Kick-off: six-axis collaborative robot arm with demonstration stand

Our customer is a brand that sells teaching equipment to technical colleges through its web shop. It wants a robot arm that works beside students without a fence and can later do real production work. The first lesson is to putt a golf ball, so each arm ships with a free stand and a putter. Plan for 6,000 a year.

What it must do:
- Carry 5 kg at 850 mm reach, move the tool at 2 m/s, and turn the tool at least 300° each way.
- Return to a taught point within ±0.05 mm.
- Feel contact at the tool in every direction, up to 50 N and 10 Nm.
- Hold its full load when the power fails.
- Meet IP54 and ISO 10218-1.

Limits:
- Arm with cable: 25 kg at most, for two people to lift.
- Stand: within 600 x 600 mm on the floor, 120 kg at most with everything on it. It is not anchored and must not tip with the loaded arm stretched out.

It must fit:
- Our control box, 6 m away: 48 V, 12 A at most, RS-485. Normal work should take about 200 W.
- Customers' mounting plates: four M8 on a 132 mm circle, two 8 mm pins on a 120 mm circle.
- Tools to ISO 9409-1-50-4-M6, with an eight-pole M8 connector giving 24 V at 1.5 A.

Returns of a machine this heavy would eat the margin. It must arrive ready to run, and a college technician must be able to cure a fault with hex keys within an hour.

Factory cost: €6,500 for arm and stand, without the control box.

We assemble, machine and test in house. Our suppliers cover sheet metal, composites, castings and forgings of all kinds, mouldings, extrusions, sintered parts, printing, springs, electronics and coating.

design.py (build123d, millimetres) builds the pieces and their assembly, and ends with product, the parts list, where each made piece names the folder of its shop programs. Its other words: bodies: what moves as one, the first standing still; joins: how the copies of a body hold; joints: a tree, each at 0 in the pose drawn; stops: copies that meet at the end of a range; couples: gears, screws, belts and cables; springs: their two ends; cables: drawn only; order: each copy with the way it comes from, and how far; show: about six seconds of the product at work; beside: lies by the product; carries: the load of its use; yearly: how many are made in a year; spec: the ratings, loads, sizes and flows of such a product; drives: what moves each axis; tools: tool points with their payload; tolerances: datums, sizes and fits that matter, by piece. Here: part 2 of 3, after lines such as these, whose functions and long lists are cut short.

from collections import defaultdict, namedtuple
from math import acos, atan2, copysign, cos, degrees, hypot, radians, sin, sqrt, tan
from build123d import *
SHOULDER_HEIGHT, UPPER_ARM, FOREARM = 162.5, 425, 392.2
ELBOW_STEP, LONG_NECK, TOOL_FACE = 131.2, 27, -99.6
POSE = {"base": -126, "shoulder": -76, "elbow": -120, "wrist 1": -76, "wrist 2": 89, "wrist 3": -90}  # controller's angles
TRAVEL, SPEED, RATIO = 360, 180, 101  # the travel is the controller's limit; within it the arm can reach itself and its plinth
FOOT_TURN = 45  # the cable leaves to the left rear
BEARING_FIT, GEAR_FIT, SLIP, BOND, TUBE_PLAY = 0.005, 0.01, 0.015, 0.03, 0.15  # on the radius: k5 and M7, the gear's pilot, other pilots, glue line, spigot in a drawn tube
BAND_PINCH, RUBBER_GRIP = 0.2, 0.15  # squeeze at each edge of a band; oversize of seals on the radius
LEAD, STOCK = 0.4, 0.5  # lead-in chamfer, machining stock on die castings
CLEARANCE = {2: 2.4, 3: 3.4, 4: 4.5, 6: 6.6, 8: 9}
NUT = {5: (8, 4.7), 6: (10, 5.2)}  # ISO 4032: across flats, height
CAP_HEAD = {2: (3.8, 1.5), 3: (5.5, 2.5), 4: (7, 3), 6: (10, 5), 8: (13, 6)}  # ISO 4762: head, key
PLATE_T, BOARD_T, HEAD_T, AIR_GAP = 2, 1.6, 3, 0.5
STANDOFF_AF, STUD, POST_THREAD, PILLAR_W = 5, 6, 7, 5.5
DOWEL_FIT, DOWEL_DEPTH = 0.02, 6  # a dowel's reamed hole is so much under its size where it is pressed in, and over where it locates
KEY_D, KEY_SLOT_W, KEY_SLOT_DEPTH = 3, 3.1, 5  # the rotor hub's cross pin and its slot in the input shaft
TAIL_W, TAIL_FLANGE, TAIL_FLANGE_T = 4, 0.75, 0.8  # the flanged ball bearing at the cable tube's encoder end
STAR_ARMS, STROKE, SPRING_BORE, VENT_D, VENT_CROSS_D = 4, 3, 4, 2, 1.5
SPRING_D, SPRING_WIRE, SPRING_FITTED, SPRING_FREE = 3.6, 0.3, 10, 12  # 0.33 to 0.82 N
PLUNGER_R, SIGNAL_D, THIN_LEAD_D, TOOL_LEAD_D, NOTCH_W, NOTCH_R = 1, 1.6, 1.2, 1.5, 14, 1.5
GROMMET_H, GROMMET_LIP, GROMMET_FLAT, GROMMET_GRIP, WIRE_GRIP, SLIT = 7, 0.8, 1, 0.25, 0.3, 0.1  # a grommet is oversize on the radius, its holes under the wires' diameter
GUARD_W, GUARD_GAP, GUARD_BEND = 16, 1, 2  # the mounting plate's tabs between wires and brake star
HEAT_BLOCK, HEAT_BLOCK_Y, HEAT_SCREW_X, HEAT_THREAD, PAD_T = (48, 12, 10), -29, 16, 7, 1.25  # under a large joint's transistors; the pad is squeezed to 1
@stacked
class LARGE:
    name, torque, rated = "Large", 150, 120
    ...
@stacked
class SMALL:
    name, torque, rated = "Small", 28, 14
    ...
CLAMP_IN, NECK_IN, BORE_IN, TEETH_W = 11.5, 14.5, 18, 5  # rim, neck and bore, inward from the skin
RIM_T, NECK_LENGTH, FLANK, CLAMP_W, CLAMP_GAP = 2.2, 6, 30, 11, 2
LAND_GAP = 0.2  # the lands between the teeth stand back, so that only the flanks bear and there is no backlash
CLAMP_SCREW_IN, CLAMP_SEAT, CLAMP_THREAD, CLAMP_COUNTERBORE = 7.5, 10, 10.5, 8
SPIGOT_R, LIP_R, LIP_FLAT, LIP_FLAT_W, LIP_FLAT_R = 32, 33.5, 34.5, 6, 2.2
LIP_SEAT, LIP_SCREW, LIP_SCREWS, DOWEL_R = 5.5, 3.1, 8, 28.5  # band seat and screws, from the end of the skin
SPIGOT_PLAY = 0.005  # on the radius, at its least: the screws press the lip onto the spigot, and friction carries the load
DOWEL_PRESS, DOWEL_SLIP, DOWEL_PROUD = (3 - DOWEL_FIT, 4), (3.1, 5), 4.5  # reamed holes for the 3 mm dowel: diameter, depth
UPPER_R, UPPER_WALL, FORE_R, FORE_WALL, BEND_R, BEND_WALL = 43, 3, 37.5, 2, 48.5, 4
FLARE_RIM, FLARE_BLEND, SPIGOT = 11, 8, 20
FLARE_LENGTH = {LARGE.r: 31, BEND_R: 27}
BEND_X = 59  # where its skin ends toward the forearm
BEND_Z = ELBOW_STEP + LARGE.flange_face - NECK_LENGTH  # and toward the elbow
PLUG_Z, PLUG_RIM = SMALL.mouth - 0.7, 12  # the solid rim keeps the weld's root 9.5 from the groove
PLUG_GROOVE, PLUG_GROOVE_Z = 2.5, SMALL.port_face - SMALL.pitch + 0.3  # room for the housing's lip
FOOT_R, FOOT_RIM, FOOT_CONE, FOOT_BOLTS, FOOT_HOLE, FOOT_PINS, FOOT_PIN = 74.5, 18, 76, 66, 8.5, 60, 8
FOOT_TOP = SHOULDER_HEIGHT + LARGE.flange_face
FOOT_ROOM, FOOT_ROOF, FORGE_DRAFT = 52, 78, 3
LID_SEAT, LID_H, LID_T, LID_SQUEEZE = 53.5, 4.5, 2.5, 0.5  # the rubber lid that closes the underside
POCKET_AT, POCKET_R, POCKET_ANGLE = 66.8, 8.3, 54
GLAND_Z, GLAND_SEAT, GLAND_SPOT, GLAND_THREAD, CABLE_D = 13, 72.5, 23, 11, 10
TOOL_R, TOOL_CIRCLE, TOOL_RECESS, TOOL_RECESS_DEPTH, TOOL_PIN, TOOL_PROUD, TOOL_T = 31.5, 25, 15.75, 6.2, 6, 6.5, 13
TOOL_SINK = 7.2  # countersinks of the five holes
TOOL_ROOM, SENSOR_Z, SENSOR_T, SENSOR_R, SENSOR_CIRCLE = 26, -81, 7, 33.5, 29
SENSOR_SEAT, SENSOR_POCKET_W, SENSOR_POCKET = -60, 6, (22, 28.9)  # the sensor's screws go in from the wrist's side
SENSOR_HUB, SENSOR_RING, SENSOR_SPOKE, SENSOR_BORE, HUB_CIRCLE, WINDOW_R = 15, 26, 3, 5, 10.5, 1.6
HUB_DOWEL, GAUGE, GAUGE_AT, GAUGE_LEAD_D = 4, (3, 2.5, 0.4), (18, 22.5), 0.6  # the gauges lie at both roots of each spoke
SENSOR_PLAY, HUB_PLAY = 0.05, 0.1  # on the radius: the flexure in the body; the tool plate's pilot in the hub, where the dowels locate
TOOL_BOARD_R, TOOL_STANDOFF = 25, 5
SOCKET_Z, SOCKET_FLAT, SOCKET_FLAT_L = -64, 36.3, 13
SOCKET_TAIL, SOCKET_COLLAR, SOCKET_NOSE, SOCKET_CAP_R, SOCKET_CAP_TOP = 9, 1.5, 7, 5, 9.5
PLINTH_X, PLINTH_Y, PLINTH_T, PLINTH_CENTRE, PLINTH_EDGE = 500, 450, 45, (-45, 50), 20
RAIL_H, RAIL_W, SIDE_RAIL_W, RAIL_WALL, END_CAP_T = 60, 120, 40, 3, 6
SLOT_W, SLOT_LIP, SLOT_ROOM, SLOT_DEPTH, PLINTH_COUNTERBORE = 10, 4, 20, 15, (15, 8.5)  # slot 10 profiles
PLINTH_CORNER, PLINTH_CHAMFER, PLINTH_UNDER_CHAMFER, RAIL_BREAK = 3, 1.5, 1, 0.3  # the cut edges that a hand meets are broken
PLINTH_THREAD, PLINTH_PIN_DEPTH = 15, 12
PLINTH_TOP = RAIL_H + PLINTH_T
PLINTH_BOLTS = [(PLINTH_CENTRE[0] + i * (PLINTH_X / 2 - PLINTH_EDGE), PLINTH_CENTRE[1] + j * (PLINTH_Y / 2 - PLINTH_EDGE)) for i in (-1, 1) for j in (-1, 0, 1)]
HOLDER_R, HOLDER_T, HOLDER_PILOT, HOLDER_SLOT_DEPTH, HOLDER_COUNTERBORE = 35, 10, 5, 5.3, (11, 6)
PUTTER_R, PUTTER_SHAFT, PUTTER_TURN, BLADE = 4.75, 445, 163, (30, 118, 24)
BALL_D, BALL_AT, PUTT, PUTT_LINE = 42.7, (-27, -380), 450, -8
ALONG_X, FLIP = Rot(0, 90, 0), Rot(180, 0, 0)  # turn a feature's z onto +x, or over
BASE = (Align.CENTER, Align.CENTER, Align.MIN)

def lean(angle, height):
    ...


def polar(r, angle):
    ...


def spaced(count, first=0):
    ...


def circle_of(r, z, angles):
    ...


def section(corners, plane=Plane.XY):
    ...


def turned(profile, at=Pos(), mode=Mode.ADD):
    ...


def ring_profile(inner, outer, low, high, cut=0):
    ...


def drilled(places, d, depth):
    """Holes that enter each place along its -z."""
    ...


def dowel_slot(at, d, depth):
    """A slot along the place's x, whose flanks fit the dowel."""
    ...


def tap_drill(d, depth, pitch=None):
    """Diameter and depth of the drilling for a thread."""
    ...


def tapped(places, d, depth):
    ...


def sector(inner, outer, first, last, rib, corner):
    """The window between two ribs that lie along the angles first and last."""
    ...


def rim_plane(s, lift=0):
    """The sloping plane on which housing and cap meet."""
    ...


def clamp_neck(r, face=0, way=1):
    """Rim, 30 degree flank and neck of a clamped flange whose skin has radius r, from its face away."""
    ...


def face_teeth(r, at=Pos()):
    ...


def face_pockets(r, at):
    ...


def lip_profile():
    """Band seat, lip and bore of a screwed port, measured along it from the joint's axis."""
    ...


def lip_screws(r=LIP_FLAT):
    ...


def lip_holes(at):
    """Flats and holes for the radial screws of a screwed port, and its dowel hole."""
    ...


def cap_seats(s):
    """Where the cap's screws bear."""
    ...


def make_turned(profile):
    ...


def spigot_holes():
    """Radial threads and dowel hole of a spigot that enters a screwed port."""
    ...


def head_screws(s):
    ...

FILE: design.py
def notched_disc(s, notches, solenoid=False):
    """Outline of mounting plate and drive board: notches let the port, motor and encoder wires rise, with their plugs."""
    with BuildSketch(mode=Mode.PRIVATE) as disc:
        Circle(s.disc_r)
        with Locations(circle_of(s.notch_r + 10, 0, notches)):
            RectangleRounded(20, NOTCH_W, NOTCH_R, mode=Mode.SUBTRACT)
        if solenoid:
            with Locations(circle_of(s.brake_r + 5, 0, [s.brake_angle])):
                SlotCenterToCenter(10, 2 * s.coil_r + 1.5, mode=Mode.SUBTRACT)
        else:
            with Locations(circle_of(s.guard_r - GUARD_BEND - PLATE_T + 10, 0, s.guards)):  # room for the guards and their reliefs
                RectangleRounded(20, GUARD_W + 2 * PLATE_T, 1, mode=Mode.SUBTRACT)
        fillet([v for v in disc.vertices() if abs(hypot(v.X, v.Y) - s.disc_r) < 0.01], 1)
    return disc.face()


HEAT_SCREWS = [(k * HEAT_SCREW_X, HEAT_BLOCK_Y) for k in (-1, 1)]


def tail_seat(s):
    return 2 * (s.tail_r - BEARING_FIT)


def plate_holes(s):
    """x, y and diameter of the holes for solenoid, standoffs, read heads and heat block."""
    return [(*polar(s.brake_r, s.brake_angle), s.coil_nose + 0.2), *((*polar(s.post_r, a), 3.2) for a in s.posts), *((x, y, CLEARANCE[2]) for x, y in head_screws(s)),
            *((x, y, CLEARANCE[3]) for x, y in HEAT_SCREWS if s is LARGE)]


def make_mounting_plate(s):
    """Two tabs are bent down past the brake star, and keep the port's and the motor's wires off it. One dowel locates it in a hole, the other clocks it in a slot."""
    root, inner, outer = s.guard_r - GUARD_BEND - PLATE_T, s.guard_r, s.guard_r + PLATE_T
    with BuildPart() as plate:
        extrude(notched_disc(s, [90]), PLATE_T)
        for angle, edge in s.guards.items():
            guard = [(root, 0), (inner, 0, 0, GUARD_BEND), (inner, edge - s.plate_z), (outer, edge - s.plate_z), (outer, PLATE_T, 0, GUARD_BEND + PLATE_T), (root, PLATE_T)]
            extrude(Rot(0, 0, angle) * section(guard, Plane.XZ), GUARD_W / 2, both=True)
        for x, y, d in [(0, 0, tail_seat(s)), *plate_holes(s)]:
            drilled([Pos(x, y, PLATE_T)], d, PLATE_T)
        slot, hole = circle_of(s.post_r, PLATE_T, s.plate_dowels)
        drilled([hole], 3 + DOWEL_FIT, PLATE_T)
        dowel_slot(slot, 3, PLATE_T)
    return plate.part


def make_heat_block():
    """It takes the bridge's heat from the drive board, through a soft pad, to the mounting plate, and so by the six pillars to the housing."""
    with BuildPart() as block:
        with Locations((0, HEAT_BLOCK_Y)):
            Box(*HEAT_BLOCK, align=BASE)
        tapped([Pos(*p) * FLIP for p in HEAT_SCREWS], 3, HEAT_THREAD)
    return block.part


def make_thermal_pad():
    with BuildPart() as pad:
        Box(*HEAT_BLOCK[:2], PAD_T, align=BASE)
    return pad.part


def grommet_hole(s):
    """The double-D hole in the drive board's middle."""
    with BuildSketch(mode=Mode.PRIVATE) as hole:
        Circle(s.tube_bore)
        Rectangle(2 * (s.tube_bore - GROMMET_FLAT), 2 * s.tube_r, mode=Mode.INTERSECT)
        fillet(hole.vertices(), 1)
    return hole.face()


def board_holes(s):
    return [(*polar(s.post_r, a), 3.2) for a in s.posts]


def make_drive_board(s):
    with BuildPart() as board:
        extrude(notched_disc(s, (0, 90, 270), solenoid=True), BOARD_T)
        extrude(grommet_hole(s), BOARD_T, dir=(0, 0, 1), mode=Mode.SUBTRACT)
        for x, y, d in board_holes(s):
            drilled([Pos(x, y, BOARD_T)], d, BOARD_T)
        for piece, x, y, angle in board_plugs(s).values():
            plug = PLUGS[piece]
            if plug in HEAVY_PIN_HOLE:
                drilled([Pos(x, y, BOARD_T) * Rot(0, 0, angle) * Pos((k - (plug.poles - 1) / 2) * plug.pitch, 0) for k in range(plug.poles)], HEAVY_PIN_HOLE[plug], BOARD_T)
    return board.part


# Keyed plugs in their sockets, with their makers' ratings and mated sizes
# The wrists' power plug has a latch, and crimped contacts that click into its shell, which is within 10 x 6.7 x 17.5.
Plug = namedtuple("Plug", "series poles pitch amps width depth height")
POWER_PLUG, WRIST_PLUG, MOTOR_PLUG = Plug("XT30", 2, 5, 15, 10.2, 5.2, 17), Plug("Micro-Fit+", 2, 3, 12.5, 10, 6.7, 17.5), Plug("MR30", 3, 3.5, 15, 12, 5.2, 17)
HEAVY_PIN_HOLE = {POWER_PLUG: 1.8, WRIST_PLUG: 1.4, MOTOR_PLUG: 1.8}
PLUGS = {"Large power plug": POWER_PLUG, "Large motor plug": MOTOR_PLUG, "Small power plug": WRIST_PLUG, "Small motor plug": MOTOR_PLUG,
         "Bus plug": Plug("JST PH", 2, 2, 2, 5.9, 4.5, 8), "Tool lead plug": Plug("JST PH", 4, 2, 2, 9.9, 4.5, 8), "Encoder plug": Plug("JST ZH", 4, 1.5, 1, 7.5, 3.5, 6),
         "Thermistor plug": Plug("JST ZH", 3, 1.5, 1, 6, 3.5, 6), "Brake plug": Plug("JST ZH", 2, 1.5, 1, 4.5, 3.5, 6),
         "Tool feed plug": Plug("JST PH side entry", 4, 2, 2, 9.9, 9.6, 4.8), "Tool signal plug": Plug("JST PH side entry", 8, 2, 2, 17.9, 9.6, 4.8)}
TOOL_PLUGS = {"feed": ("Tool feed plug", -17.5, 0, 90), "signal": ("Tool signal plug", 16.5, 0, -90)}  # both open toward the axis


def board_plugs(s):
    """Each plug of a drive board: its piece, x, y and the direction of its row of poles. The last wrist has the fused tool plug fitted in place of the shaft plugs."""
    arch = 6.5 * s.wire_d + 0.5
    inner, outer, power = arch + 1, s.riser_r - arch, f"{s.name} power plug"
    return {"shaft power": (power, inner, -3.8, 90), "shaft bus": ("Bus plug", inner, 5.5, 90),
            "port power": (power, outer, -3.8, 90), "port bus": ("Bus plug", outer, 5.5, 90),
            "motor": (f"{s.name} motor plug", 0, s.phase_arch - s.riser_r, 0), "thermistor": ("Thermistor plug", -12.5, 4.5 - s.riser_r, 0),
            "motor encoder": ("Encoder plug", -5, s.riser_r - 10, 0), "output encoder": ("Encoder plug", 5, s.riser_r - 10, 0),
            "brake": ("Brake plug", *polar(s.brake_r - 11.5, s.brake_angle), 90), **({"tool": ("Tool lead plug", 0, 11.3, 0)} if s is SMALL else {})}


def make_plug(plug):
    # Only the socket is soldered and the plug pulls out of it; here they are one piece
    with BuildPart() as mated:
        Box(plug.width, plug.depth, 0.7 * plug.height, align=BASE)
        Box(plug.width - 1, plug.depth - 1, plug.height, align=BASE)
        with Locations((0, 0.5, 0)):
            Box(1.2, plug.depth - 1, plug.height, align=BASE)  # the key
    return mated.part


# ======== Foot, tubes, bend and clamps

def foot_profile():
    r = LARGE.r
    return [(FOOT_ROOM - lean(FORGE_DRAFT, LID_H), LID_H), (LID_SEAT, LID_H), (LID_SEAT, 0, 0.6),
            (FOOT_R, 0, 0.6), (FOOT_R, FOOT_RIM, 0, 10), (r, FOOT_CONE, 0, 20), (r, FOOT_TOP - NECK_LENGTH, 0.3), *clamp_neck(r, FOOT_TOP, -1)[::-1],
            (r - CLAMP_IN, FOOT_TOP), (r - BORE_IN, FOOT_TOP), (r - BORE_IN, FOOT_ROOF), (FOOT_ROOM - lean(FORGE_DRAFT, FOOT_ROOF), FOOT_ROOF, 0, 6)]


def bolt_pocket(inset=0):
    """The V-shaped pocket round a foot bolt, on +x."""
    apex = POCKET_AT - (POCKET_R - inset) / sin(radians(POCKET_ANGLE))
    x, y = polar(36 - inset, POCKET_ANGLE)
    return [(apex + x, y), (apex, 0, 0, POCKET_R - inset), (apex + x, -y)]


GLAND = Pos(0, GLAND_SEAT, GLAND_Z) * Rot(-90, 0, 0)


def make_foot():
    with BuildPart() as foot:
        turned(foot_profile())
        for angle in spaced(4, 45):
            extrude(Rot(0, 0, angle) * section(bolt_pocket(), Plane.XY.offset(FOOT_RIM)), FOOT_TOP, dir=(0, 0, 1), mode=Mode.SUBTRACT)
        drilled(circle_of(FOOT_BOLTS, FOOT_RIM, spaced(4, 45)), FOOT_HOLE, FOOT_RIM)
        drilled([Pos(FOOT_PINS, 0) * FLIP], FOOT_PIN + 0.02, 10)
        with BuildSketch():
            with Locations((-FOOT_PINS - 0.5, 0)):
                SlotCenterToCenter(2, FOOT_PIN + 0.04)
        extrude(amount=10, mode=Mode.SUBTRACT)
        drilled([GLAND * Pos(0, 0, 5)], GLAND_SPOT, 5)
        drilled([GLAND], 16, GLAND_THREAD)
        drilled([GLAND], tap_drill(16, 0)[0], GLAND_SEAT - FOOT_ROOM + 3)
        face_pockets(LARGE.r, Pos(0, 0, FOOT_TOP))
    return foot.part


def make_foot_lid():
    r = LID_SEAT + LID_SQUEEZE
    return make_turned([(0, 0), (r, 0, 0.3), (r, LID_H, 0.8), (r - LID_T, LID_H), (r - LID_T - 0.3, LID_T, 0, 0.8), (0, LID_T)])


def flare_profile(r, tube, wall):
    """A tube's flared end: toothed flange, band seat, cone, and the spigot that centres it in the tube and backs the weld."""
    seat, end, spigot, mouth = LARGE.band_w - NECK_LENGTH - 2 * BAND_PINCH, FLARE_LENGTH[r], tube - wall - TUBE_PLAY, r - CLAMP_IN - TEETH_W
    return [(mouth, LAND_GAP), (r - CLAMP_IN, LAND_GAP), *clamp_neck(r), (r - LARGE.band_t, NECK_LENGTH), (r - LARGE.band_t, seat), (r, seat), (r, FLARE_RIM, 0, 2),
            (tube, FLARE_RIM + r - tube, 0, FLARE_BLEND), (tube, end), (spigot, end), (spigot, end + SPIGOT, 0.8),
            (min(spigot - 2, mouth), end + SPIGOT, LEAD), *([(spigot - 2, end - 8), (mouth, FLARE_RIM)] if spigot - 2 < mouth else [])]


def make_flare(r, tube, wall):
    with BuildPart() as flare:
        turned(flare_profile(r, tube, wall))
        face_teeth(r)
    return flare.part


def tube_profile(r, wall, length):
    return [(r - wall, 0, 0.6), (r, 0), (r, length), (r - wall, length, 0.6)]


def make_tube(r, wall, length):
    return make_turned(tube_profile(r, wall, length))


def wrist_plug_profile():
    """The forearm's wrist end: the same spigot as a small output flange."""
    face, shoulder, spigot = SMALL.flange_face, PLUG_Z + PLUG_RIM, FORE_R - FORE_WALL - TUBE_PLAY
    return [(22, face, LEAD), (SPIGOT_R - SPIGOT_PLAY, face, LEAD), (SPIGOT_R - SPIGOT_PLAY, PLUG_Z), (FORE_R, PLUG_Z), (FORE_R, shoulder),
            (spigot, shoulder), (spigot, shoulder + SPIGOT, 0.8), (spigot - 2, shoulder + SPIGOT, LEAD), (spigot - 2, shoulder, 0, 3), (22, PLUG_GROOVE_Z + 0.5)]


def make_wrist_plug():
    with BuildPart() as plug:
        turned(wrist_plug_profile())
        turned(ring_profile(SPIGOT_R - SPIGOT_PLAY, SPIGOT_R - SPIGOT_PLAY + PLUG_GROOVE, PLUG_Z, PLUG_GROOVE_Z), mode=Mode.SUBTRACT)
        spigot_holes()
    return plug.part


BEND_ENDS = (LARGE.r, Pos(0, 0, BEND_Z + NECK_LENGTH)), (BEND_R, Pos(BEND_X + NECK_LENGTH, 0) * ALONG_X)


def bend_body(wall=0):
    """Circles that fan through 90 degrees about the inner corner and narrow toward the forearm."""
    rings = []
    for k in range(9):
        c, s = polar(1, 90 * k / 8)
        r, arm = LARGE.r + (BEND_R - LARGE.r) * s * s, BEND_X + (BEND_Z - BEND_X) * s * s
        rings.append(Wire.make_circle(r - wall, Plane((BEND_X - arm * c, 0, BEND_Z - arm * s), (c, 0, s), (s, 0, -c))))
    return Solid.make_loft(rings)


def bend_room(beyond=1):
    """The cored inside of the bend, running so far past its faces."""
    with BuildPart() as room:
        add(bend_body(BEND_WALL))
        for r, at in BEND_ENDS:
            split(bisect_by=Plane(at * Pos(0, 0, -NECK_LENGTH - BEND_WALL - 0.5)), keep=Keep.BOTTOM)
        for r, at in BEND_ENDS:
            turned(ring_profile(0, r - BORE_IN, -NECK_LENGTH - BEND_WALL - 8, beyond), at)
    return room.part


def make_elbow_bend():
    with BuildPart() as bend:
        add(bend_body())
        for r, at in BEND_ENDS:
            turned([(0, -NECK_LENGTH), *clamp_neck(r, 0, -1)[::-1], (r - CLAMP_IN, 0), (0, 0)], at)
        add(bend_room(), mode=Mode.SUBTRACT)
        for r, at in BEND_ENDS:
            face_pockets(r, at)
    return bend.part


def clamp_profile(r):
    bore, groove, half = r - NECK_IN + 0.5, r - CLAMP_IN + 0.5, CLAMP_W / 2
    mouth, floor = (RIM_T + lean(FLANK, r - CLAMP_IN - x) for x in (bore, groove))
    return [(bore, -half, 0.3), (r - LARGE.band_t, -half, LEAD), (r - LARGE.band_t, half, LEAD), (bore, half, 0.3), (bore, mouth), (groove, floor), (groove, -floor), (bore, -mouth)]


def clamp_screw(r):
    return Pos(r - CLAMP_SCREW_IN, CLAMP_SEAT) * Rot(-90, 0, 0)


def make_clamp_half(r):
    """Both halves are alike: a counterbore at one end, a thread at the other."""
    with BuildPart() as half:
        turned(clamp_profile(r))
        split(bisect_by=Plane.XZ.offset(-CLAMP_GAP / 2), keep=Keep.BOTTOM)
        drilled([clamp_screw(r)], CLEARANCE[4], CLAMP_SEAT)
        with BuildSketch(Plane(clamp_screw(r) * Pos(4, 0))):
            SlotCenterToCenter(8, CLAMP_COUNTERBORE)
        extrude(amount=r, mode=Mode.SUBTRACT)
        tapped([Pos(CLAMP_SCREW_IN - r, CLAMP_GAP / 2) * Rot(90, 0, 0)], 4, CLAMP_THREAD)
    return half.part


# ======== Tool flange with its force sensor

TOOL_PORT = Pos(0, 0, -SMALL.pitch)
SOCKET = Pos(SOCKET_FLAT, 0, SOCKET_Z) * ALONG_X
SENSOR_TOP = SENSOR_Z + SENSOR_T
TOOL_BOARD_Z = SENSOR_TOP + TOOL_STANDOFF
GAUGE_R = sum(GAUGE_AT) / 2  # where a spoke's leads meet the tool board
SENSOR_DOWEL, SENSOR_SCREWS = Pos(0, SENSOR_CIRCLE, SENSOR_TOP), spaced(8, 22.5)


def tool_body_profile():
    end = TOOL_FACE + TOOL_PROUD
    lip = [(r, z - SMALL.pitch, *cut) for r, z, *cut in [(SMALL.r, SMALL.port), *lip_profile()]]
    return [(SENSOR_R, end, LEAD), (SMALL.r, end, 2.5), *lip, (TOOL_ROOM, SMALL.flange_face), (TOOL_ROOM, SENSOR_TOP), (SENSOR_R, SENSOR_TOP)]


def make_tool_body():
    with BuildPart() as body:
        turned(tool_body_profile())
        lip_holes(TOOL_PORT)
        with BuildSketch(Plane.XY.offset(SENSOR_SEAT)):
            with Locations(circle_of(sum(SENSOR_POCKET) / 2, 0, SENSOR_SCREWS)):
                SlotCenterToCenter(SENSOR_POCKET[1] - SENSOR_POCKET[0], SENSOR_POCKET_W)
        extrude(amount=SMALL.flange_face - SENSOR_SEAT, mode=Mode.SUBTRACT)
        drilled(circle_of(SENSOR_CIRCLE, SENSOR_SEAT, SENSOR_SCREWS), CLEARANCE[3], SENSOR_SEAT - SENSOR_TOP)
        drilled([SENSOR_DOWEL * FLIP], *DOWEL_PRESS)
        with Locations(SOCKET * Pos(-1.5, 0)):
            Box(SOCKET_FLAT_L, SMALL.r, 3, align=BASE, mode=Mode.SUBTRACT)
        drilled([SOCKET], 8, SOCKET_FLAT - TOOL_ROOM + 1)
    return body.part


def sensor_profile():
    return ring_profile(SENSOR_BORE, SENSOR_R - SENSOR_PLAY, SENSOR_Z, SENSOR_TOP, LEAD)


def sensor_window(inset=0):
    return sector(SENSOR_HUB + inset, SENSOR_RING - inset, 45, 135, SENSOR_SPOKE + 2 * inset, max(WINDOW_R - inset, 0.05))


def make_sensor_flexure():
    """A hub on four spokes, which bend in an S. A bridge on the top and one on the flank of each give eight signals, and these three forces and three moments."""
    with BuildPart() as flexure:
        turned(sensor_profile())
        for angle in spaced(4):
            extrude(Pos(0, 0, SENSOR_Z) * Rot(0, 0, angle) * sensor_window(), SENSOR_T, dir=(0, 0, 1), mode=Mode.SUBTRACT)
        drilled(circle_of(SENSOR_CIRCLE, SENSOR_TOP, SENSOR_SCREWS), 3, SENSOR_T)
        drilled(circle_of(HUB_CIRCLE, SENSOR_TOP, spaced(4, 45)), CLEARANCE[4], SENSOR_T)
        drilled(circle_of(HUB_CIRCLE, SENSOR_TOP, spaced(2, 90)), 3, SENSOR_T)
        slot, hole = circle_of(HUB_CIRCLE, SENSOR_TOP, spaced(2))
        drilled([hole], HUB_DOWEL + DOWEL_FIT, SENSOR_T)
        dowel_slot(slot, HUB_DOWEL, SENSOR_T)
        drilled([SENSOR_DOWEL], 3 + DOWEL_FIT, SENSOR_T)
    return flexure.part


def tool_plate_profile():
    back, floor = TOOL_FACE + TOOL_T, TOOL_FACE + TOOL_RECESS_DEPTH
    return [(TOOL_RECESS, TOOL_FACE, LEAD), (TOOL_R, TOOL_FACE, 0.8), (TOOL_R, back, 0.8), (SENSOR_HUB - 0.5, back), (SENSOR_HUB - 0.5, SENSOR_Z),
            (SENSOR_BORE - HUB_PLAY, SENSOR_Z), (SENSOR_BORE - HUB_PLAY, SENSOR_Z + 3, LEAD), (0, SENSOR_Z + 3), (0, floor), (TOOL_RECESS, floor)]


def make_tool_plate():
    with BuildPart() as plate:
        turned(tool_plate_profile())
        tapped([at * FLIP for at in circle_of(TOOL_CIRCLE, TOOL_FACE, spaced(4, 45))], 6, 8.5)
        drilled([Pos(TOOL_CIRCLE, 0, TOOL_FACE) * FLIP], TOOL_PIN, 7)
        for at in circle_of(TOOL_CIRCLE, TOOL_FACE, [0, *spaced(4, 45)]):
            turned([(0, 0), (TOOL_SINK / 2, 0), (0, TOOL_SINK / 2)], at, Mode.SUBTRACT)
        tapped(circle_of(HUB_CIRCLE, SENSOR_Z, spaced(4, 45)), 4, 8.2)
        drilled(circle_of(HUB_CIRCLE, SENSOR_Z, spaced(2)), HUB_DOWEL - DOWEL_FIT, DOWEL_DEPTH)
    return plate.part


def make_strain_gauge():
    with BuildPart() as gauge:
        Box(*GAUGE, align=BASE)
    return gauge.part


def make_tool_board():
    with BuildPart() as board:
        Cylinder(TOOL_BOARD_R, BOARD_T, align=BASE)
        drilled(circle_of(HUB_CIRCLE, BOARD_T, spaced(2, 90)), 3.2, BOARD_T)
    return board.part


def make_tool_socket():
    """Eight-pole M8 panel connector, IEC 61076-2-104."""
    with BuildPart() as socket:
        turned([(0, -SOCKET_TAIL), (4, -SOCKET_TAIL, LEAD), (4, 0), (4.8, 0), (4.8, SOCKET_COLLAR), (4, SOCKET_COLLAR), (4, SOCKET_NOSE, LEAD), (3, SOCKET_NOSE), (3, 3), (0, 3)])
        with Locations(Pos(0, 0, 3), *circle_of(1.9, 3, spaced(7))):
            Cylinder(0.3, 3.5, align=BASE)
    return socket.part


def make_socket_cap():
    """The domed screw cap that seals the connector while no tool is plugged in."""
    floor = SOCKET_NOSE + 0.6
    return make_turned([(4, SOCKET_COLLAR), (SOCKET_CAP_R, SOCKET_COLLAR, 0.2), (SOCKET_CAP_R, SOCKET_CAP_TOP, 0, 3), (0, SOCKET_CAP_TOP), (0, floor), (4, floor)])


# ======== Plinth and putter

def make_plinth_plate():
    """The origin is on its top, under the robot's axis."""
    with BuildPart() as plate:
        with Locations((*PLINTH_CENTRE, -PLINTH_T)):
            Box(PLINTH_X, PLINTH_Y, PLINTH_T, align=BASE)
        fillet(plate.edges().filter_by(Axis.Z), PLINTH_CORNER)
        chamfer(plate.edges().group_by(Axis.Z)[-1], PLINTH_CHAMFER)
        chamfer(plate.edges().group_by(Axis.Z)[0], PLINTH_UNDER_CHAMFER)
        drilled([Pos(*p) for p in PLINTH_BOLTS], CLEARANCE[8], PLINTH_T)
        drilled([Pos(*p) for p in PLINTH_BOLTS], *PLINTH_COUNTERBORE)
        chamfer([mouth.edge() for mouth in plate.faces().sort_by(Axis.Z)[-1].inner_wires()], LEAD)
        tapped(circle_of(FOOT_BOLTS, 0, spaced(4, 45 + FOOT_TURN)), 8, PLINTH_THREAD)
        drilled(circle_of(FOOT_PINS, 0, spaced(2, FOOT_TURN)), FOOT_PIN - 0.02, PLINTH_PIN_DEPTH)
    return plate.part


def rail_section(width):
    """Outline and cells of a T-slot profile: slots along top and bottom, and in the sides of the wide one."""
    w, h, t = width / 2, RAIL_H / 2, RAIL_WALL
    half = [(SLOT_W / 2, 0), (SLOT_W / 2, SLOT_LIP), (SLOT_ROOM / 2, SLOT_LIP), (SLOT_ROOM / 2, SLOT_DEPTH - 4), (SLOT_W / 2, SLOT_DEPTH)]
    slot = [(-u, v) for u, v in half] + half[::-1]
    long, short = sorted({PLINTH_EDGE - w, w - PLINTH_EDGE}), [0] * (width == RAIL_W)
    outline = []
    for angle, along, out, slots in ((0, w, h, long), (90, h, w, short), (180, w, h, long), (270, h, w, short)):
        side = [(-along + 1, -out), *((c + u, v - out) for c in slots for u, v in slot), (along - 1, -out)]
        c, s = polar(1, angle)
        outline += [(round(u * c - v * s, 3), round(u * s + v * c, 3)) for u, v in side]
    cell = lambda u0, u1, v0, v1: [(u0, v0), (u1, v0), (u1, v1), (u0, v1)]
    core = h - SLOT_DEPTH - t
    if not short:
        return outline, [cell(t - w, w - t, -core, core)]
    middle = w - PLINTH_EDGE - SLOT_ROOM / 2 - t
    return outline, [cell(-middle, middle, t - h, h - t), *(cell(*sorted((k * (middle + t), k * (w - SLOT_DEPTH - t))), -core, core) for k in (-1, 1))]


def rail_length(width):
    return PLINTH_X if width == RAIL_W else PLINTH_Y - 2 * RAIL_W


def make_rail(width):
    outline, cells = rail_section(width)
    with BuildPart() as rail:
        with BuildSketch(Plane.YZ):
            Polygon(*outline, align=None)
            for cell in cells:
                Polygon(*cell, align=None, mode=Mode.SUBTRACT)
        extrude(amount=rail_length(width) / 2, both=True)
        if width == RAIL_W:  # the end that has no cap
            chamfer(rail.edges().group_by(Axis.X)[-1], RAIL_BREAK)
    return rail.part


def make_end_cap():
    # The barbed ribs that grip the rail are a plain spigot
    u, v = rail_section(RAIL_W)[1][0][2]
    with BuildPart() as cap:
        with BuildSketch(Plane.YZ):
            RectangleRounded(RAIL_W, RAIL_H - 0.4, 2)
        extrude(amount=-END_CAP_T)
        with BuildSketch(Plane.YZ):
            RectangleRounded(2 * u + 0.04, 2 * v + 0.04, 2)
            Rectangle(2 * u - 4, 2 * v - 4, mode=Mode.SUBTRACT)
        extrude(amount=12)
    return cap.part


def make_slot_nut():
    with BuildPart() as nut:
        with Locations((0, 0, -7)):
            Box(22, SLOT_ROOM - 1, 7, align=BASE)
        Box(22, SLOT_W - 0.4, SLOT_LIP - 1, align=BASE)
        Hole(4)
    return nut.part


def holder_profile():
    face, top = TOOL_FACE - HOLDER_T, TOOL_FACE + HOLDER_PILOT
    return [(PUTTER_R + BOND, face, LEAD), (HOLDER_R, face, 1.5), (HOLDER_R, TOOL_FACE, LEAD), (TOOL_RECESS - SLIP, TOOL_FACE), (TOOL_RECESS - SLIP, top, 0.6), (PUTTER_R + BOND, top)]


def make_putter_holder():
    """Its pilot centres it on the tool face. The dowel, shut in between the tool face's hole and a slot, only clocks it."""
    with BuildPart() as holder:
        turned(holder_profile())
        bolts = [at * FLIP for at in circle_of(TOOL_CIRCLE, TOOL_FACE - HOLDER_T, spaced(4, 45))]
        drilled(bolts, CLEARANCE[6], HOLDER_T)
        drilled(bolts, *HOLDER_COUNTERBORE)
        dowel_slot(Pos(TOOL_CIRCLE, 0, TOOL_FACE), TOOL_PIN, HOLDER_SLOT_DEPTH)
    return holder.part


def make_putter_shaft():
    return make_turned(ring_profile(PUTTER_R - 0.6, PUTTER_R, -PUTTER_SHAFT, 0))


def make_putter_head():
    """A blade with a cavity back; the face looks along +x, the toe along +y, and the shaft ends at the origin."""
    wide, long, high = BLADE
    face, sole, heel = 7, -10, -16
    with BuildPart() as head:
        side = [(face - wide, sole, 0, 3), (face, sole, 0, 2), (face - 1, sole + high, 0, 1.5), (-face, sole + high, 0, 2), (-face - 2, sole + 0.65 * high, 0, 2), (face - wide, sole + 0.5 * high, 0, 4)]
        extrude(section(side, Plane.XZ.offset(-heel)), long, dir=(0, 1, 0))
        with BuildSketch(Plane.XY.offset(sole)):
            with Locations((face - wide / 2, heel + long / 2)):
                RectangleRounded(wide + 2, long, 9)
        extrude(amount=high, mode=Mode.INTERSECT)
        with BuildSketch(Plane.XY.offset(sole + 4)):
            with Locations((-wide / 2, heel + long / 2)):
                RectangleRounded(wide, long / 2, 6)
        extrude(amount=high, mode=Mode.SUBTRACT)
        Cylinder(PUTTER_R + 1, high, align=BASE)
        drilled([Pos(0, 0, high)], 2 * (PUTTER_R + BOND), high)
    return head.part


def make_golf_ball():
    with BuildPart() as ball:
        Sphere(BALL_D / 2)  # without dimples
    return ball.part


# ======== Standard parts

def hex_socket(key, top, depth):
    extrude(section([polar(key / sqrt(3), a) for a in spaced(6)], Plane.XY.offset(top)), depth, dir=(0, 0, -1), mode=Mode.SUBTRACT)


def make_cap_screw(d, length):
    head, key = CAP_HEAD[d]
    with BuildPart() as screw:
        turned([(0, -length), (d / 2, -length, 0.1 * d), (d / 2, 0), (head / 2, 0), (head / 2, d, 0.1 * d), (0, d)])
        hex_socket(key, d, 0.55 * d)
    return screw.part


def make_button_screw(length):
    """ISO 7380 M3."""
    # The O-ring under the head of a sealing screw is left off
    with BuildPart() as screw:
        turned([(0, -length), (1.5, -length, 0.35), (1.5, 0), (2.85, 0), (2.85, 0.3), (1.9, 1.2), (1.2, 1.65), (0, 1.65)])
        hex_socket(2, 1.65, 1.1)
    return screw.part


def make_nut(d):
    flats, height = NUT[d]
    with BuildPart() as nut:
        with BuildSketch():
            RegularPolygon(flats / 2, 6, major_radius=False)
        extrude(amount=height)
        turned([(d / 2, 0), (flats / 2 - 0.1, 0), (flats, height / 2), (flats / 2 - 0.1, height), (d / 2, height)], mode=Mode.INTERSECT)
    return nut.part


def make_dowel(d, length):
    return make_turned(ring_profile(0, d / 2, 0, length, d / 10))


def standoff_thread(length):
    return min(length - 1, POST_THREAD)


def make_standoff(length):
    with BuildPart() as standoff:
        with BuildSketch():
            RegularPolygon(STANDOFF_AF / 2, 6, major_radius=False, rotation=30)
        extrude(amount=length)
        turned([(0, -STUD), (1.5, -STUD, 0.3), (1.5, 0), (0, 0)])
        drilled([Pos(0, 0, length)], 3, standoff_thread(length))
    return standoff.part


def make_circlip(s):
    with BuildPart() as clip:
        with BuildSketch():
            Circle(s.clip_groove + s.clip_w)
            Circle(s.clip_groove, mode=Mode.SUBTRACT)
            with Locations((s.star_bore, 0)):
                Rectangle(8, 2, mode=Mode.SUBTRACT)
            with Locations(circle_of(s.clip_groove + s.clip_w / 2, 0, (-14, 14))):
                Circle(s.clip_w / 4, mode=Mode.SUBTRACT)
        extrude(amount=s.clip_t)
    return clip.part


def make_gland():
    with BuildPart() as gland:
        turned([(0, -8), (8, -8), (8, 0), (7.6, 0), (7.6, 5.5), (10.6, 5.5), (10.6, 20), (7.6, 25), (0, 25)])
        with BuildSketch():
            RegularPolygon(9.5, 6, major_radius=False)
        extrude(amount=3.5)
        Hole(CABLE_D / 2)
    return gland.part


# ======== Where everything stands, what holds it, and the order in which it goes in

def port(s, neck=0):
    """The frame of the output that is joined to a housing's side port."""
    return Pos(s.pitch + neck, 0) * ALONG_X


def spin(angle):
    return Rot(0, 0, angle)


# Each joint has two frames on its axis: that of its housing and that of its output.
PLINTH = Pos(0, 0, PLINTH_TOP)
FOOT = PLINTH * spin(FOOT_TURN)
BASE_OUT = FOOT * Pos(0, 0, SHOULDER_HEIGHT)

BASE_JOINT = BASE_OUT * spin(POSE["base"] - 90)
SHOULDER_OUT = BASE_JOINT * port(LARGE)
SHOULDER = SHOULDER_OUT * spin(POSE["shoulder"] - 90)
ELBOW = SHOULDER * Pos(UPPER_ARM, 0) * spin(180)
ELBOW_OUT = ELBOW * spin(POSE["elbow"] + 180)
BEND = ELBOW_OUT * Pos(0, 0, -ELBOW_STEP)
WRIST_1 = BEND * Pos(FOREARM, 0) * Rot(0, 180, 0)
WRIST_1_OUT = WRIST_1 * spin(90 - POSE["wrist 1"])
WRIST_2 = WRIST_1_OUT * port(SMALL, LONG_NECK).inverse()
WRIST_2_OUT = WRIST_2 * spin(180 - POSE["wrist 2"])
WRIST_3 = WRIST_2_OUT * port(SMALL).inverse()
TOOL = WRIST_3 * spin(-POSE["wrist 3"])
WIRE_ROW = {"base": 90, "wrist 3": -90}  # the way in which the wires leave these outputs: toward the gland, and into the tool lead's loop

UP, DOWN = (0, 0, 1), (0, 0, -1)
places, bodies = defaultdict(list), defaultdict(list)
joins, joints, stops, couples, drives, springs, cables, order, boards = [], [], [], [], [], [], [], [], []


def point(frame, *p):
    return [round(v, 3) for v in (frame * Pos(*p)).position]


def direction(frame, way):
    return [round(v, 6) for v in (frame * Pos(*way)).position - frame.position]


def put(piece, body, at):
    places[piece].append(at)
    bodies[body].append(f"{piece}-{len(places[piece])}")
    return bodies[body][-1]


def enter(steps, names, frame, way, travel=160):
    steps.append({"put": names, "from": direction(frame, way), "travel": travel} if any("put" in step for step in steps) else {"put": names})


def fit(steps, piece, body, at, way=UP, to=None, by="press", travel=160):
    """Places one copy, or a pattern of them, that comes from way in its own frame and is joined to another."""
    spots = at if isinstance(at, list) else [at]
    names = [put(piece, body, spot) for spot in spots]
    enter(steps, names, spots[0], way, travel)
    joins.extend([name, to, by] for name in names if to)
    return names[0]


def fit_group(steps, name, inner, frame, way=UP, travel=180):
    steps.append({"group": name, "steps": inner})
    enter(steps, ["@" + name], frame, way, travel)


def spread_on(steps, piece, body, at):
    """A band or circlip is opened, passed over its seat and let go."""
    steps.append({"put": [put(piece, body, at)], "in_place": "opened"})


def lay(d, colour, *runs):
    """A cable through corners, rounded to over three diameters; each run is a body, its frame and corners in that frame."""
    corners = [(body, Vector(point(frame, *p))) for body, frame, points in runs for p in points]
    ways = [(b - a).normalized() for (_, a), (_, b) in zip(corners, corners[1:])]
    through = [(*corners[0], ways[0])]
    for (body, p), a, b in zip(corners[1:], ways, ways[1:]):
        reach = 3.15 * d * tan(radians(a.get_angle(b)) / 2)
        through += [(body, p - a * reach, a), (body, p + b * reach, b)] if reach > 0.4 * d else [(body, p, (a + b).normalized())]
    through.append((*corners[-1], ways[-1]))
    cables.append({"d": d, "finish": f"{colour} plastic", "through": [[body, [round(v, 3) for v in p], [round(v, 4) for v in way]] for body, p, way in through]})


def into_plug(s, start, name, d, pole=0, above=0):
    """A wire that rises at start, arches over the drive board and ends in a plug, so many pitches from its middle."""
    piece, x, y, angle = board_plugs(s)[name]
    dx, dy = polar(pole * PLUGS[piece].pitch, angle)
    end = s.board_top + PLUGS[piece].height
    top = max(end, above) + 0.3 + 3.15 * d
    return [(*start, top), (x + dx, y + dy, top), (x + dx, y + dy, end)]


def down_shaft(s, frame, out_frame, y):
    """Corners, in the housing's frame, of a wire that winds down the cable tube from the board's grommet toward the output's."""
    u, v, _ = direction(frame.inverse() * out_frame, (1, 0, 0))
    return [(*polar(y, 90 + degrees(atan2(v, u)) * n / 3), s.board_z + (s.port_face - s.pitch - s.board_z) * n / 3) for n in range(3)]


def alongside(corners, left):
    """The same run of corners, so far to its left as seen from above."""
    ways = [Vector(b[0] - a[0], b[1] - a[1]).normalized() for a, b in zip(corners, corners[1:])]
    mitres = [(a + b) * (left / (1 + a.dot(b))) for a, b in zip(ways[:1] + ways, ways + ways[-1:])]
    return [(x - m.Y, y + m.X, z) for (x, y, z), m in zip(corners, mitres)]


def joint_leads(s, body, frame):
    phases = [(k * MOTOR_PLUG.pitch, s.phase_d, colour, "motor", k) for k, colour in zip((-1, 0, 1), ("yellow", "green", "blue"))]
    for x, d, colour, plug, pole in [*phases, (1.4 - NOTCH_W / 2, THIN_LEAD_D, "brown", "thermistor", 0)]:
        y, z = -sqrt((s.stator_r - 2) ** 2 - x ** 2), s.stator_top + 2.5
        lay(d, colour, (body, frame, [(x, y, z), (x, -s.riser_r, z), *into_plug(s, (x, -s.riser_r), plug, d, pole)]))
    for x, z, plug in ((-2, s.plate_z - HEAD_T / 2, "motor encoder"), (2, s.plate_top + HEAD_T / 2, "output encoder")):
        lay(SIGNAL_D, "grey", (body, frame, [(x, s.head_r, z), (x, s.riser_r, z), *into_plug(s, (x, s.riser_r), plug, SIGNAL_D)]))
    coil, z = polar(s.brake_r - 3.2, s.brake_angle), s.plate_top + s.coil_h
    lay(THIN_LEAD_D, "orange", (body, frame, [(*coil, z), *into_plug(s, coil, "brake", THIN_LEAD_D, above=z)]))


def joint_module(name, s, housing, frame, body, out_frame, out_body, sense=1, housing_moves=False, grommet=None):
    """One servo joint, built aside. Gives its steps, its housing and its output flange."""
    steps, size, fast, catch, slip = [], s.name, f"{name} rotor", f"{name} brake", f"{name} brake slip"
    at, out_at = (lambda z: frame * Pos(0, 0, z)), (lambda z: out_frame * Pos(0, 0, z))
    posts = lambda z, angles=s.posts: [frame * p for p in circle_of(s.post_r, z, angles)]
    brake = frame * spin(s.brake_angle) * Pos(s.brake_r, 0)

    def bearing(into, kind, outer_body, inner_body, z, way):
        rings = [put(f"Bearing {kind} outer ring", outer_body, at(z)), put(f"Bearing {kind} inner ring", inner_body, at(z))]
        enter(into, rings, frame, way)
        return rings

    # stator from the cap end; seal and gear from the output end
    # the gear is greased; both faces of the flexspline's brim and of the circular spline get anaerobic flange sealant
    housing = fit(steps, housing, body, frame)
    stator = fit(steps, f"{size} stator", body, frame, UP, housing, "glue")
    fit(steps, f"{size} lip seal", body, at(s.rear_seal_z + s.seal_w) * FLIP, UP, housing)
    flexspline = fit(steps, f"{size} flexspline", body, frame, DOWN)
    enter(steps, [put(f"{size} roller bearing outer ring", body, frame), put(f"{size} roller bearing inner ring", out_body, out_frame)], frame, DOWN)
    fit(steps, f"Screw M{s.screw}x{s.gear_length}", body, [frame * p * FLIP for p in circle_of(s.gear_circle, s.race_z, spaced(s.screws))])
    spline = fit(steps, f"{size} circular spline", out_body, out_frame, DOWN)

    # both bearings are pressed onto the bare shaft by their inner rings; it then slides home by hand, the rear outer ring with retaining compound
    shaft = fit(inner := [], f"{size} input shaft", fast, frame)
    cam = fit(inner, f"{size} wave generator", fast, frame, DOWN, shaft)
    _, front = bearing(inner, s.bearing, out_body, fast, s.front_z, DOWN)
    fixed, rear = bearing(inner, s.bearing, body, fast, s.rear_z, UP)
    fit_group(steps, f"{name} input", inner, frame, DOWN)
    joins.extend([[front, shaft, "press"], [rear, shaft, "press"], [fixed, housing, "glue"]])

    # the tube is pressed in through a guide in the bearing's seat; the flange slides over the front outer ring, which floats on the washer
    flange = fit(inner := [], f"{size} output flange", out_body, out_frame)
    tube = fit(inner, f"{size} cable tube", out_body, out_frame, UP, flange)
    fit(inner, f"{size} lip seal", out_body, out_at(s.front_seal_z), UP, flange)
    fit(inner, f"{size} preload washer", out_body, out_at(s.front_z - s.preload_gap))
    fit_group(steps, f"{name} output", inner, frame, DOWN)
    fit(steps, f"Screw M{s.screw}x{s.out_length}", out_body, [out_frame * p * FLIP for p in circle_of(s.out_circle, s.out_seat, spaced(s.screws))])

    # rotor with the brake's friction stack and the motor encoder's ring
    hub = fit(inner := [], f"{size} rotor hub", fast, frame)
    fit(inner, f"Dowel {KEY_D}x{s.key_length}", fast, frame * Pos(s.shaft_bore + 0.2, 0, s.key_z) * ALONG_X, UP, hub, travel=20)
    rotor = fit(inner, f"{size} rotor", fast, frame, DOWN, hub, "glue")
    fit(inner, f"{size} brake washer", fast, at(s.spring_z))
    washer = fit(inner, f"{size} thrust washer", fast, at(s.star_z - s.washer_t))
    star = fit(inner, f"{size} brake star", slip, at(s.star_z) * spin(s.brake_angle + 180 / STAR_ARMS))
    fit(inner, f"{size} thrust washer", fast, at(s.star_z + s.star_t))
    spread_on(inner, f"{size} circlip", fast, at(s.clip_z))
    fit(inner, f"{size} motor encoder ring", fast, at(s.hub_top - s.code_t), UP, hub, "glue")
    fit_group(steps, fast, inner, frame)
    joins.append([hub, shaft, "glue"])

    spring = fit(steps, "Brake spring", body, brake * Pos(0, 0, s.pin_z - SPRING_FITTED))
    pin = fit(steps, f"{size} brake pin", catch, brake)

    # mounting plate with tail bearing, both read heads and the solenoid, dowelled to the housing's pillars
    fit(steps, "Dowel 3x8", body, posts(s.plate_z - DOWEL_DEPTH + 0.5, s.plate_dowels), UP, housing)
    plate = fit(inner := [], f"{size} mounting plate", body, at(s.plate_z))
    seated, tail = bearing(inner, s.tail, body, out_body, s.tail_top - TAIL_W, UP)
    if s is LARGE:  # with heat-conducting paste under the block and on the pillars
        block = fit(inner, "Heat block", body, at(s.plate_top))
        fit(inner, "Screw M3x8", body, [frame * Pos(x, y, s.plate_z) * FLIP for x, y in HEAT_SCREWS])
        fit(inner, "Thermal pad", body, frame * Pos(0, HEAT_BLOCK_Y, s.plate_top + HEAT_BLOCK[2]), UP, block, "glue")
    fit(inner, f"{size} motor read head", body, at(s.plate_z - HEAD_T), DOWN)
    fit(inner, f"{size} output read head", body, at(s.plate_top))
    fit(inner, "Screw M2x8", body, [frame * Pos(x, y, s.plate_top + HEAD_T) for x, y in head_screws(s)])
    coil, plunger = put(f"{size} solenoid", body, brake), put(f"{size} plunger", catch, brake)
    enter(inner, [coil, plunger], frame, UP)  # the spring keeps the pin against the plunger, so they move as one body
    fit(inner, f"Nut M{s.coil_nose}", body, brake * Pos(0, 0, s.plate_z) * FLIP * spin(30), travel=30)
    fit_group(steps, f"{name} plate", inner, frame)
    # the inner ring is bonded under a 30 N weight; the plate's spring keeps that preload, so the encoder's ring has no play
    joins.extend([[seated, plate, "press"], [tail, tube, "glue"]])
    fit(steps, f"Standoff M3x{s.standoff}", body, posts(s.plate_top))

    collar = fit(inner := [], f"{size} encoder hub", out_body, frame)
    fit(inner, f"{size} output encoder ring", out_body, at(s.code_z), DOWN, collar, "glue")
    fit_group(steps, f"{name} encoder", inner, frame)
    joins.append([collar, tube, "press"])

    board = fit(inner := [], f"{size} drive board", body, at(s.board_z))
    for plug, (piece, x, y, angle) in board_plugs(s).items():
        if not plug.startswith("shaft" if out_frame is TOOL else "tool"):
            fit(inner, piece, body, frame * Pos(x, y, s.board_top) * spin(angle), UP, board, "solder", 20)
    fit_group(steps, f"{name} board", inner, frame)
    for length in sorted(set(s.posts.values())):
        fit(steps, f"Standoff M3x{length}", body, posts(s.board_top, [a for a in s.posts if s.posts[a] == length]))
    fit(steps, f"{size} slide ring", body, at(s.mouth), DOWN)

    # the shaft's leads are threaded, and gripped at both ends with 3 mm of slack between
    grommet = grommet or f"{size} grommet"
    fit(steps, grommet, out_body, out_at(s.tube_z) * spin(WIRE_ROW.get(name, 0)), DOWN, tube, travel=20)
    fit(steps, grommet, body, at(s.board_z - GROMMET_LIP), UP, board, travel=30)
    boards.append(board)

    hinge = {"type": "hinge", "at": point(frame, 0, 0, s.spline_top), "axis": direction(frame, (0, 0, sense))}
    on, moves = (out_body, body) if housing_moves else (body, out_body)
    joints.extend([{"name": name, "on": on, "moves": moves, **hinge, "range": [-TRAVEL - POSE[name], TRAVEL - POSE[name]], "after": {catch: STROKE}},
                   {"name": fast, "on": body, "moves": fast, **hinge},
                   {"name": slip, "on": fast, "moves": slip, **hinge, "at": point(frame, 0, 0, s.star_z), "after": {catch: STROKE}, "holds_by": [washer, star]},
                   {"name": catch, "type": "slide", "on": body, "moves": catch, "at": point(brake, 0, 0, s.ring_top), "axis": direction(frame, DOWN), "range": [0, STROKE]}])
    stops.extend([{"joint": catch, "at": 0, "between": [plunger, coil]}, {"joint": catch, "at": STROKE, "between": [pin, housing]}])
    springs.append({"copy": spring, "from": [body, point(brake, 0, 0, s.pin_z - SPRING_FITTED)], "to": [catch, point(brake, 0, 0, s.pin_z)]})
    couples.append({"follows": fast, "drive": name, "ratio": -RATIO if housing_moves else RATIO, "between": [cam, flexspline if housing_moves else spline], "unit": True})
    drives.append({"joint": name, "by": [stator, rotor], "rated": s.rated, "peak": s.torque, "speed": SPEED, "brake": True})
    return steps, housing, flange


def close_clamp(kind, r, body, at, *flanges):
    """Two halves and two screws draw the toothed faces together; the band covers them."""
    for side in (at, at * spin(180)):
        half = fit(order, f"{kind} clamp half", body, side, (0, 1, 0), travel=60)
        joins.extend([half, flange, "clamp"] for flange in flanges)
    for side in (at, at * spin(180)):
        fit(order, "Screw M4x20", body, side * clamp_screw(r), travel=50)
    spread_on(order, f"{kind} band", body, at * Pos(0, 0, -NECK_LENGTH - BAND_PINCH))


def screw_lip(body, out_frame):
    """Eight radial screws hold a port's lip on its spigot; the band covers them."""
    for screw in lip_screws():
        fit(order, "Button screw M3x8", body, out_frame * TOOL_PORT * screw, travel=12)
    spread_on(order, "Small band", body, out_frame * TOOL_PORT * Pos(0, 0, SMALL.port - BAND_PINCH))


def pin_spigot(body, out_frame, spigot):
    fit(order, "Dowel 3x8", body, out_frame * Pos(0, DOWEL_R, SMALL.flange_face - DOWEL_PROUD), DOWN, spigot, travel=15)


# Plinth
RAILS = [Pos(PLINTH_CENTRE[0], PLINTH_CENTRE[1] + k * (PLINTH_Y - RAIL_W) / 2, RAIL_H / 2) for k in (-1, 1)]
SIDE_RAILS = [Pos(x, y, RAIL_H / 2) * spin(90) for x, y in PLINTH_BOLTS if y == PLINTH_CENTRE[1]]
plinth = fit(stand := [], "Plinth plate", "foot", PLINTH)
for k, rail in enumerate(RAILS + SIDE_RAILS):
    wide = k < len(RAILS)
    bolts = [p for p in PLINTH_BOLTS if abs(p[1] - rail.position.Y) < RAIL_W / 2 and (wide or p[0] == rail.position.X)]
    profile = fit(inner := [], "Plinth rail" if wide else "Plinth side rail", "foot", rail)
    for x, y in bolts:
        fit(inner, "Slot nut", "foot", Pos(x, y, RAIL_H - SLOT_LIP) * spin(0 if wide else 90), (copysign(1, x), 0, 0))
    if wide:
        fit(inner, "Rail end cap", "foot", rail * Pos(-PLINTH_X / 2, 0), (-1, 0, 0), profile, travel=30)
    fit_group(stand, f"rail {k + 1}", inner, PLINTH, DOWN, 80)
    fit(stand, "Screw M8x50", "foot", [PLINTH * Pos(x, y, -PLINTH_COUNTERBORE[1]) for x, y in bolts], travel=60)
fit_group(order, "plinth", stand, PLINTH)

# Foot, base and shoulder
fit(order, "Dowel 8x20", "foot", [FOOT * p for p in circle_of(FOOT_PINS, -11, spaced(2))], UP, plinth, travel=20)
foot = fit(inner := [], "Foot", "foot", FOOT)
fit(inner, "Cable gland", "foot", FOOT * GLAND, travel=20)
fit(inner, "Foot lid", "foot", FOOT, DOWN, foot, travel=20)
fit_group(order, "foot", inner, FOOT, UP, 30)
fit(order, "Screw M8x30", "foot", [FOOT * p for p in circle_of(FOOT_BOLTS, FOOT_RIM, spaced(4, 45))], travel=110)

OUT_FACE, PORT_FACE = Pos(0, 0, LARGE.flange_face), Pos(LARGE.port_face, 0) * ALONG_X
module, base_housing, flange = joint_module("base", LARGE, "Large housing", BASE_JOINT, "base link", BASE_OUT, "foot", housing_moves=True)
fit_group(order, "base joint", module, BASE_OUT, UP, 40)
close_clamp("Large", LARGE.r, "foot", BASE_OUT * OUT_FACE, foot, flange)
module, shoulder_housing, flange = joint_module("shoulder", LARGE, "Large housing", SHOULDER, "upper arm", SHOULDER_OUT, "base link", housing_moves=True)
fit_group(order, "shoulder joint", module, SHOULDER_OUT, UP, 40)
close_clamp("Large", LARGE.r, "base link", SHOULDER_OUT * OUT_FACE, base_housing, flange)

# Upper arm and elbow
tube = fit(inner := [], "Upper tube", "upper arm", SHOULDER * PORT_FACE * Pos(0, 0, FLARE_LENGTH[LARGE.r]))
flares = [fit(inner, "Upper tube flare", "upper arm", end * PORT_FACE, DOWN, tube, "weld", 40) for end in (SHOULDER, ELBOW)]
fit_group(order, "upper tube", inner, SHOULDER * PORT_FACE, UP, 40)
close_clamp("Large", LARGE.r, "upper arm", SHOULDER * PORT_FACE, shoulder_housing, flares[0])
module, elbow_housing, flange = joint_module("elbow", LARGE, "Large housing", ELBOW, "upper arm", ELBOW_OUT, "forearm", grommet="Elbow grommet")
fit_group(order, "elbow joint", module, ELBOW * PORT_FACE, DOWN, 40)
close_clamp("Large", LARGE.r, "upper arm", ELBOW * PORT_FACE, elbow_housing, flares[1])

# Bend and forearm
FORE_FACE, FORE_END = BEND * BEND_ENDS[1][1], WRIST_1 * port(SMALL)
bend = fit(order, "Elbow bend", "forearm", BEND, DOWN, travel=40)
close_clamp("Large", LARGE.r, "forearm", ELBOW_OUT * OUT_FACE, bend, flange)
tube = fit(inner := [], "Forearm tube", "forearm", FORE_FACE * Pos(0, 0, FLARE_LENGTH[BEND_R]))
flare = fit(inner, "Forearm flare", "forearm", FORE_FACE, DOWN, tube, "weld", 40)
flange = fit(inner, "Forearm wrist plug", "forearm", FORE_END, DOWN, tube, "weld", 40)
fit_group(order, "forearm tube", inner, FORE_FACE, UP, 40)
close_clamp("Forearm", BEND_R, "forearm", FORE_FACE, bend, flare)

# Wrists: each goes onto the spigot before it
WRISTS = [("wrist 1", "Small housing", WRIST_1, "forearm", WRIST_1_OUT, "wrist 1 link"),
          ("wrist 2", "Small long housing", WRIST_2, "wrist 1 link", WRIST_2_OUT, "wrist 2 link"),
          ("wrist 3", "Small housing", WRIST_3, "wrist 2 link", TOOL, "tool flange")]
for spigot, (name, housing, frame, body, out_frame, out_body) in zip((FORE_END, WRIST_1_OUT, WRIST_2_OUT), WRISTS):
    pin_spigot(body, spigot, flange)
    module, _, flange = joint_module(name, SMALL, housing, frame, body, out_frame, out_body, sense=-1)
    fit_group(order, f"{name} joint", module, spigot, DOWN, 40)
    screw_lip(body, spigot)

# Tool flange
pin_spigot("tool flange", TOOL, flange)
tool_body = fit(inner := [], "Tool body", "tool flange", TOOL)
fit(inner, "Dowel 3x8", "tool flange", TOOL * SENSOR_DOWEL * Pos(0, 0, -DOWEL_PROUD), DOWN, tool_body, travel=40)
for piece in ("Tool connector", "Tool connector cap"):  # screwed in before its lead's contacts are clicked into their plug
    fit(inner, piece, "tool flange", TOOL * SOCKET, travel=20)
# The sensor is built, wired and calibrated in the open, with tool plate and board, and goes in and comes out as one.
flexure = fit(sensor := [], "Sensor flexure", "tool flange", TOOL)
SPOKE_TOP, SPOKE_FLANK = Pos(0, 0, SENSOR_TOP), Pos(0, SENSOR_SPOKE / 2, SENSOR_Z + SENSOR_T / 2) * Rot(-90, 0, 0)
for angle in spaced(4, 45):
    for side in (SPOKE_TOP, SPOKE_FLANK):
        fit(sensor, "Strain gauge", "tool flange", [TOOL * spin(angle) * Pos(r, 0) * side for r in GAUGE_AT], UP if side is SPOKE_TOP else (0, -1, 0), flexure, "glue", 10)
tool_plate = fit(pinned := [], "Tool plate", "tool flange", TOOL)
fit(pinned, f"Dowel {HUB_DOWEL}x12", "tool flange", [TOOL * p for p in circle_of(HUB_CIRCLE, SENSOR_Z - DOWEL_DEPTH + 0.5, spaced(2))], UP, tool_plate, travel=20)
fit_group(sensor, "tool plate", pinned, TOOL, DOWN, 40)
fit(sensor, "Screw M4x14", "tool flange", [TOOL * p for p in circle_of(HUB_CIRCLE, SENSOR_TOP, spaced(4, 45))], travel=60)
fit(sensor, f"Standoff M3x{TOOL_STANDOFF}", "tool flange", [TOOL * p for p in circle_of(HUB_CIRCLE, SENSOR_TOP, spaced(2, 90))], travel=60)
# The gauges' 0.15 mm enamelled wires come 50 long: they are threaded while the board is held above, drawn up as it is lowered, soldered on top and trimmed.
tool_board = fit(card := [], "Tool board", "tool flange", TOOL * Pos(0, 0, TOOL_BOARD_Z))
for piece, x, y, angle in TOOL_PLUGS.values():
    fit(card, piece, "tool flange", TOOL * Pos(x, y, TOOL_BOARD_Z + BOARD_T) * spin(angle), UP, tool_board, "solder", 20)
fit_group(sensor, "tool board", card, TOOL, UP, 40)
fit(sensor, "Screw M3x5", "tool flange", [TOOL * p for p in circle_of(HUB_CIRCLE, TOOL_BOARD_Z + BOARD_T, spaced(2, 90))], travel=40)
fit_group(inner, "force sensor", sensor, TOOL, DOWN, 40)
fit(inner, "Screw M3x20", "tool flange", [TOOL * p for p in circle_of(SENSOR_CIRCLE, SENSOR_SEAT, SENSOR_SCREWS)], travel=40)
fit(inner, "Tool seal", "tool flange", TOOL * Pos(0, 0, TOOL_FACE + TOOL_PROUD + LEAD), DOWN, tool_body, travel=20)
fit_group(order, "tool flange", inner, TOOL, DOWN, 40)
screw_lip("tool flange", TOOL)

# Caps, once the side ports' wires are gripped and plugged in
HOUSINGS = [(LARGE, "base link", BASE_JOINT), (LARGE, "upper arm", SHOULDER), (LARGE, "upper arm", ELBOW), *((SMALL, w[3], w[2]) for w in WRISTS)]
for (s, body, frame), board in zip(HOUSINGS, boards):
    fit(order, f"{s.name} port grommet", body, frame * Pos(s.riser_r, 0, s.board_top), UP, board, "snap", 40)
    put(f"{s.name} cap gasket", body, frame * rim_plane(s).location)
    enter(order, bodies[body][-1:], frame, UP, 70)
    fit(order, f"{s.name} cap", body, frame, travel=70)
    fit(order, "Sealing screw M3x8", body, [frame * seat for seat in cap_seats(s)], travel=25)

# Putter and ball
SHAFT_TOP = TOOL * Pos(0, 0, TOOL_FACE + HOLDER_PILOT)
holder = fit(inner := [], "Putter holder", "tool flange", TOOL)
fit(inner, "Dowel 6x12", "tool flange", TOOL * Pos(TOOL_CIRCLE, 0, TOOL_FACE - HOLDER_SLOT_DEPTH), travel=15)
shaft = fit(inner, "Putter shaft", "tool flange", SHAFT_TOP, DOWN, holder, "glue", 30)
fit(inner, "Putter head", "tool flange", SHAFT_TOP * Pos(0, 0, -PUTTER_SHAFT) * spin(PUTTER_TURN), DOWN, shaft, "glue", 30)
fit_group(order, "putter", inner, TOOL, DOWN, 8)
fit(order, "Screw M6x10", "tool flange", [TOOL * p * FLIP for p in circle_of(TOOL_CIRCLE, TOOL_FACE - HOLDER_T + HOLDER_COUNTERBORE[1], spaced(4, 45))], travel=25)
joints[0]["after"]["elbow"] = 55  # the putter is lifted over the plinth before the base turns
fit(order, "Golf ball", "ball", Pos(*BALL_AT, BALL_D / 2), travel=60)
joints.append({"name": "ball", "type": "slide", "on": "foot", "moves": "ball", "at": [*BALL_AT, BALL_D / 2], "axis": direction(spin(PUTT_LINE), (1, 0, 0)), "range": [0, PUTT], "loose": True})

# Wiring: 48 V (red), ground (black) and the bus (white) run side by side from board to board
# A joint's leads stay with it. A large joint's pass its cable tube with their plugs on; a wrist's pass with bare crimped contacts, which then click into their plugs.
# The plugs go through the next joint's side port and up its notches before the connection is closed.
# The bus pair and the encoder, thermistor, brake, gauge and connector leads have several cores and are one cable each
for s, body, frame in HOUSINGS:
    joint_leads(s, body, frame)
FEED_MOUTH, SIGNAL_MOUTH = (x - copysign(PLUGS[piece].depth / 2, x) for piece, x, _, _ in TOOL_PLUGS.values())
MOUTH_Z = TOOL_BOARD_Z + BOARD_T + PLUGS["Tool feed plug"].height / 2
# Loops of slack: the base joint is wired while it is held over the foot, and the tool flange is plugged in 70 off its wrist.
FOOT_LOOP = [(GLAND_SEAT - 8, GLAND_Z), (-35, GLAND_Z), (-35, 35), (30, 35), (30, 57), (0, 57), (0, FOOT_TOP)]
UNDER, OVER = SMALL.flange_hub - 4, SMALL.flange_face - 1.8
TOOL_LOOP = [(0, 0, UNDER), (0, -20, UNDER), (11, -19, UNDER + 1), (20, -8, OVER), (20, 8, OVER), (10, 19, OVER), (-5.8, 20, UNDER + 2), (-5.8, 0, MOUTH_Z), (FEED_MOUTH, 0, MOUTH_Z)]
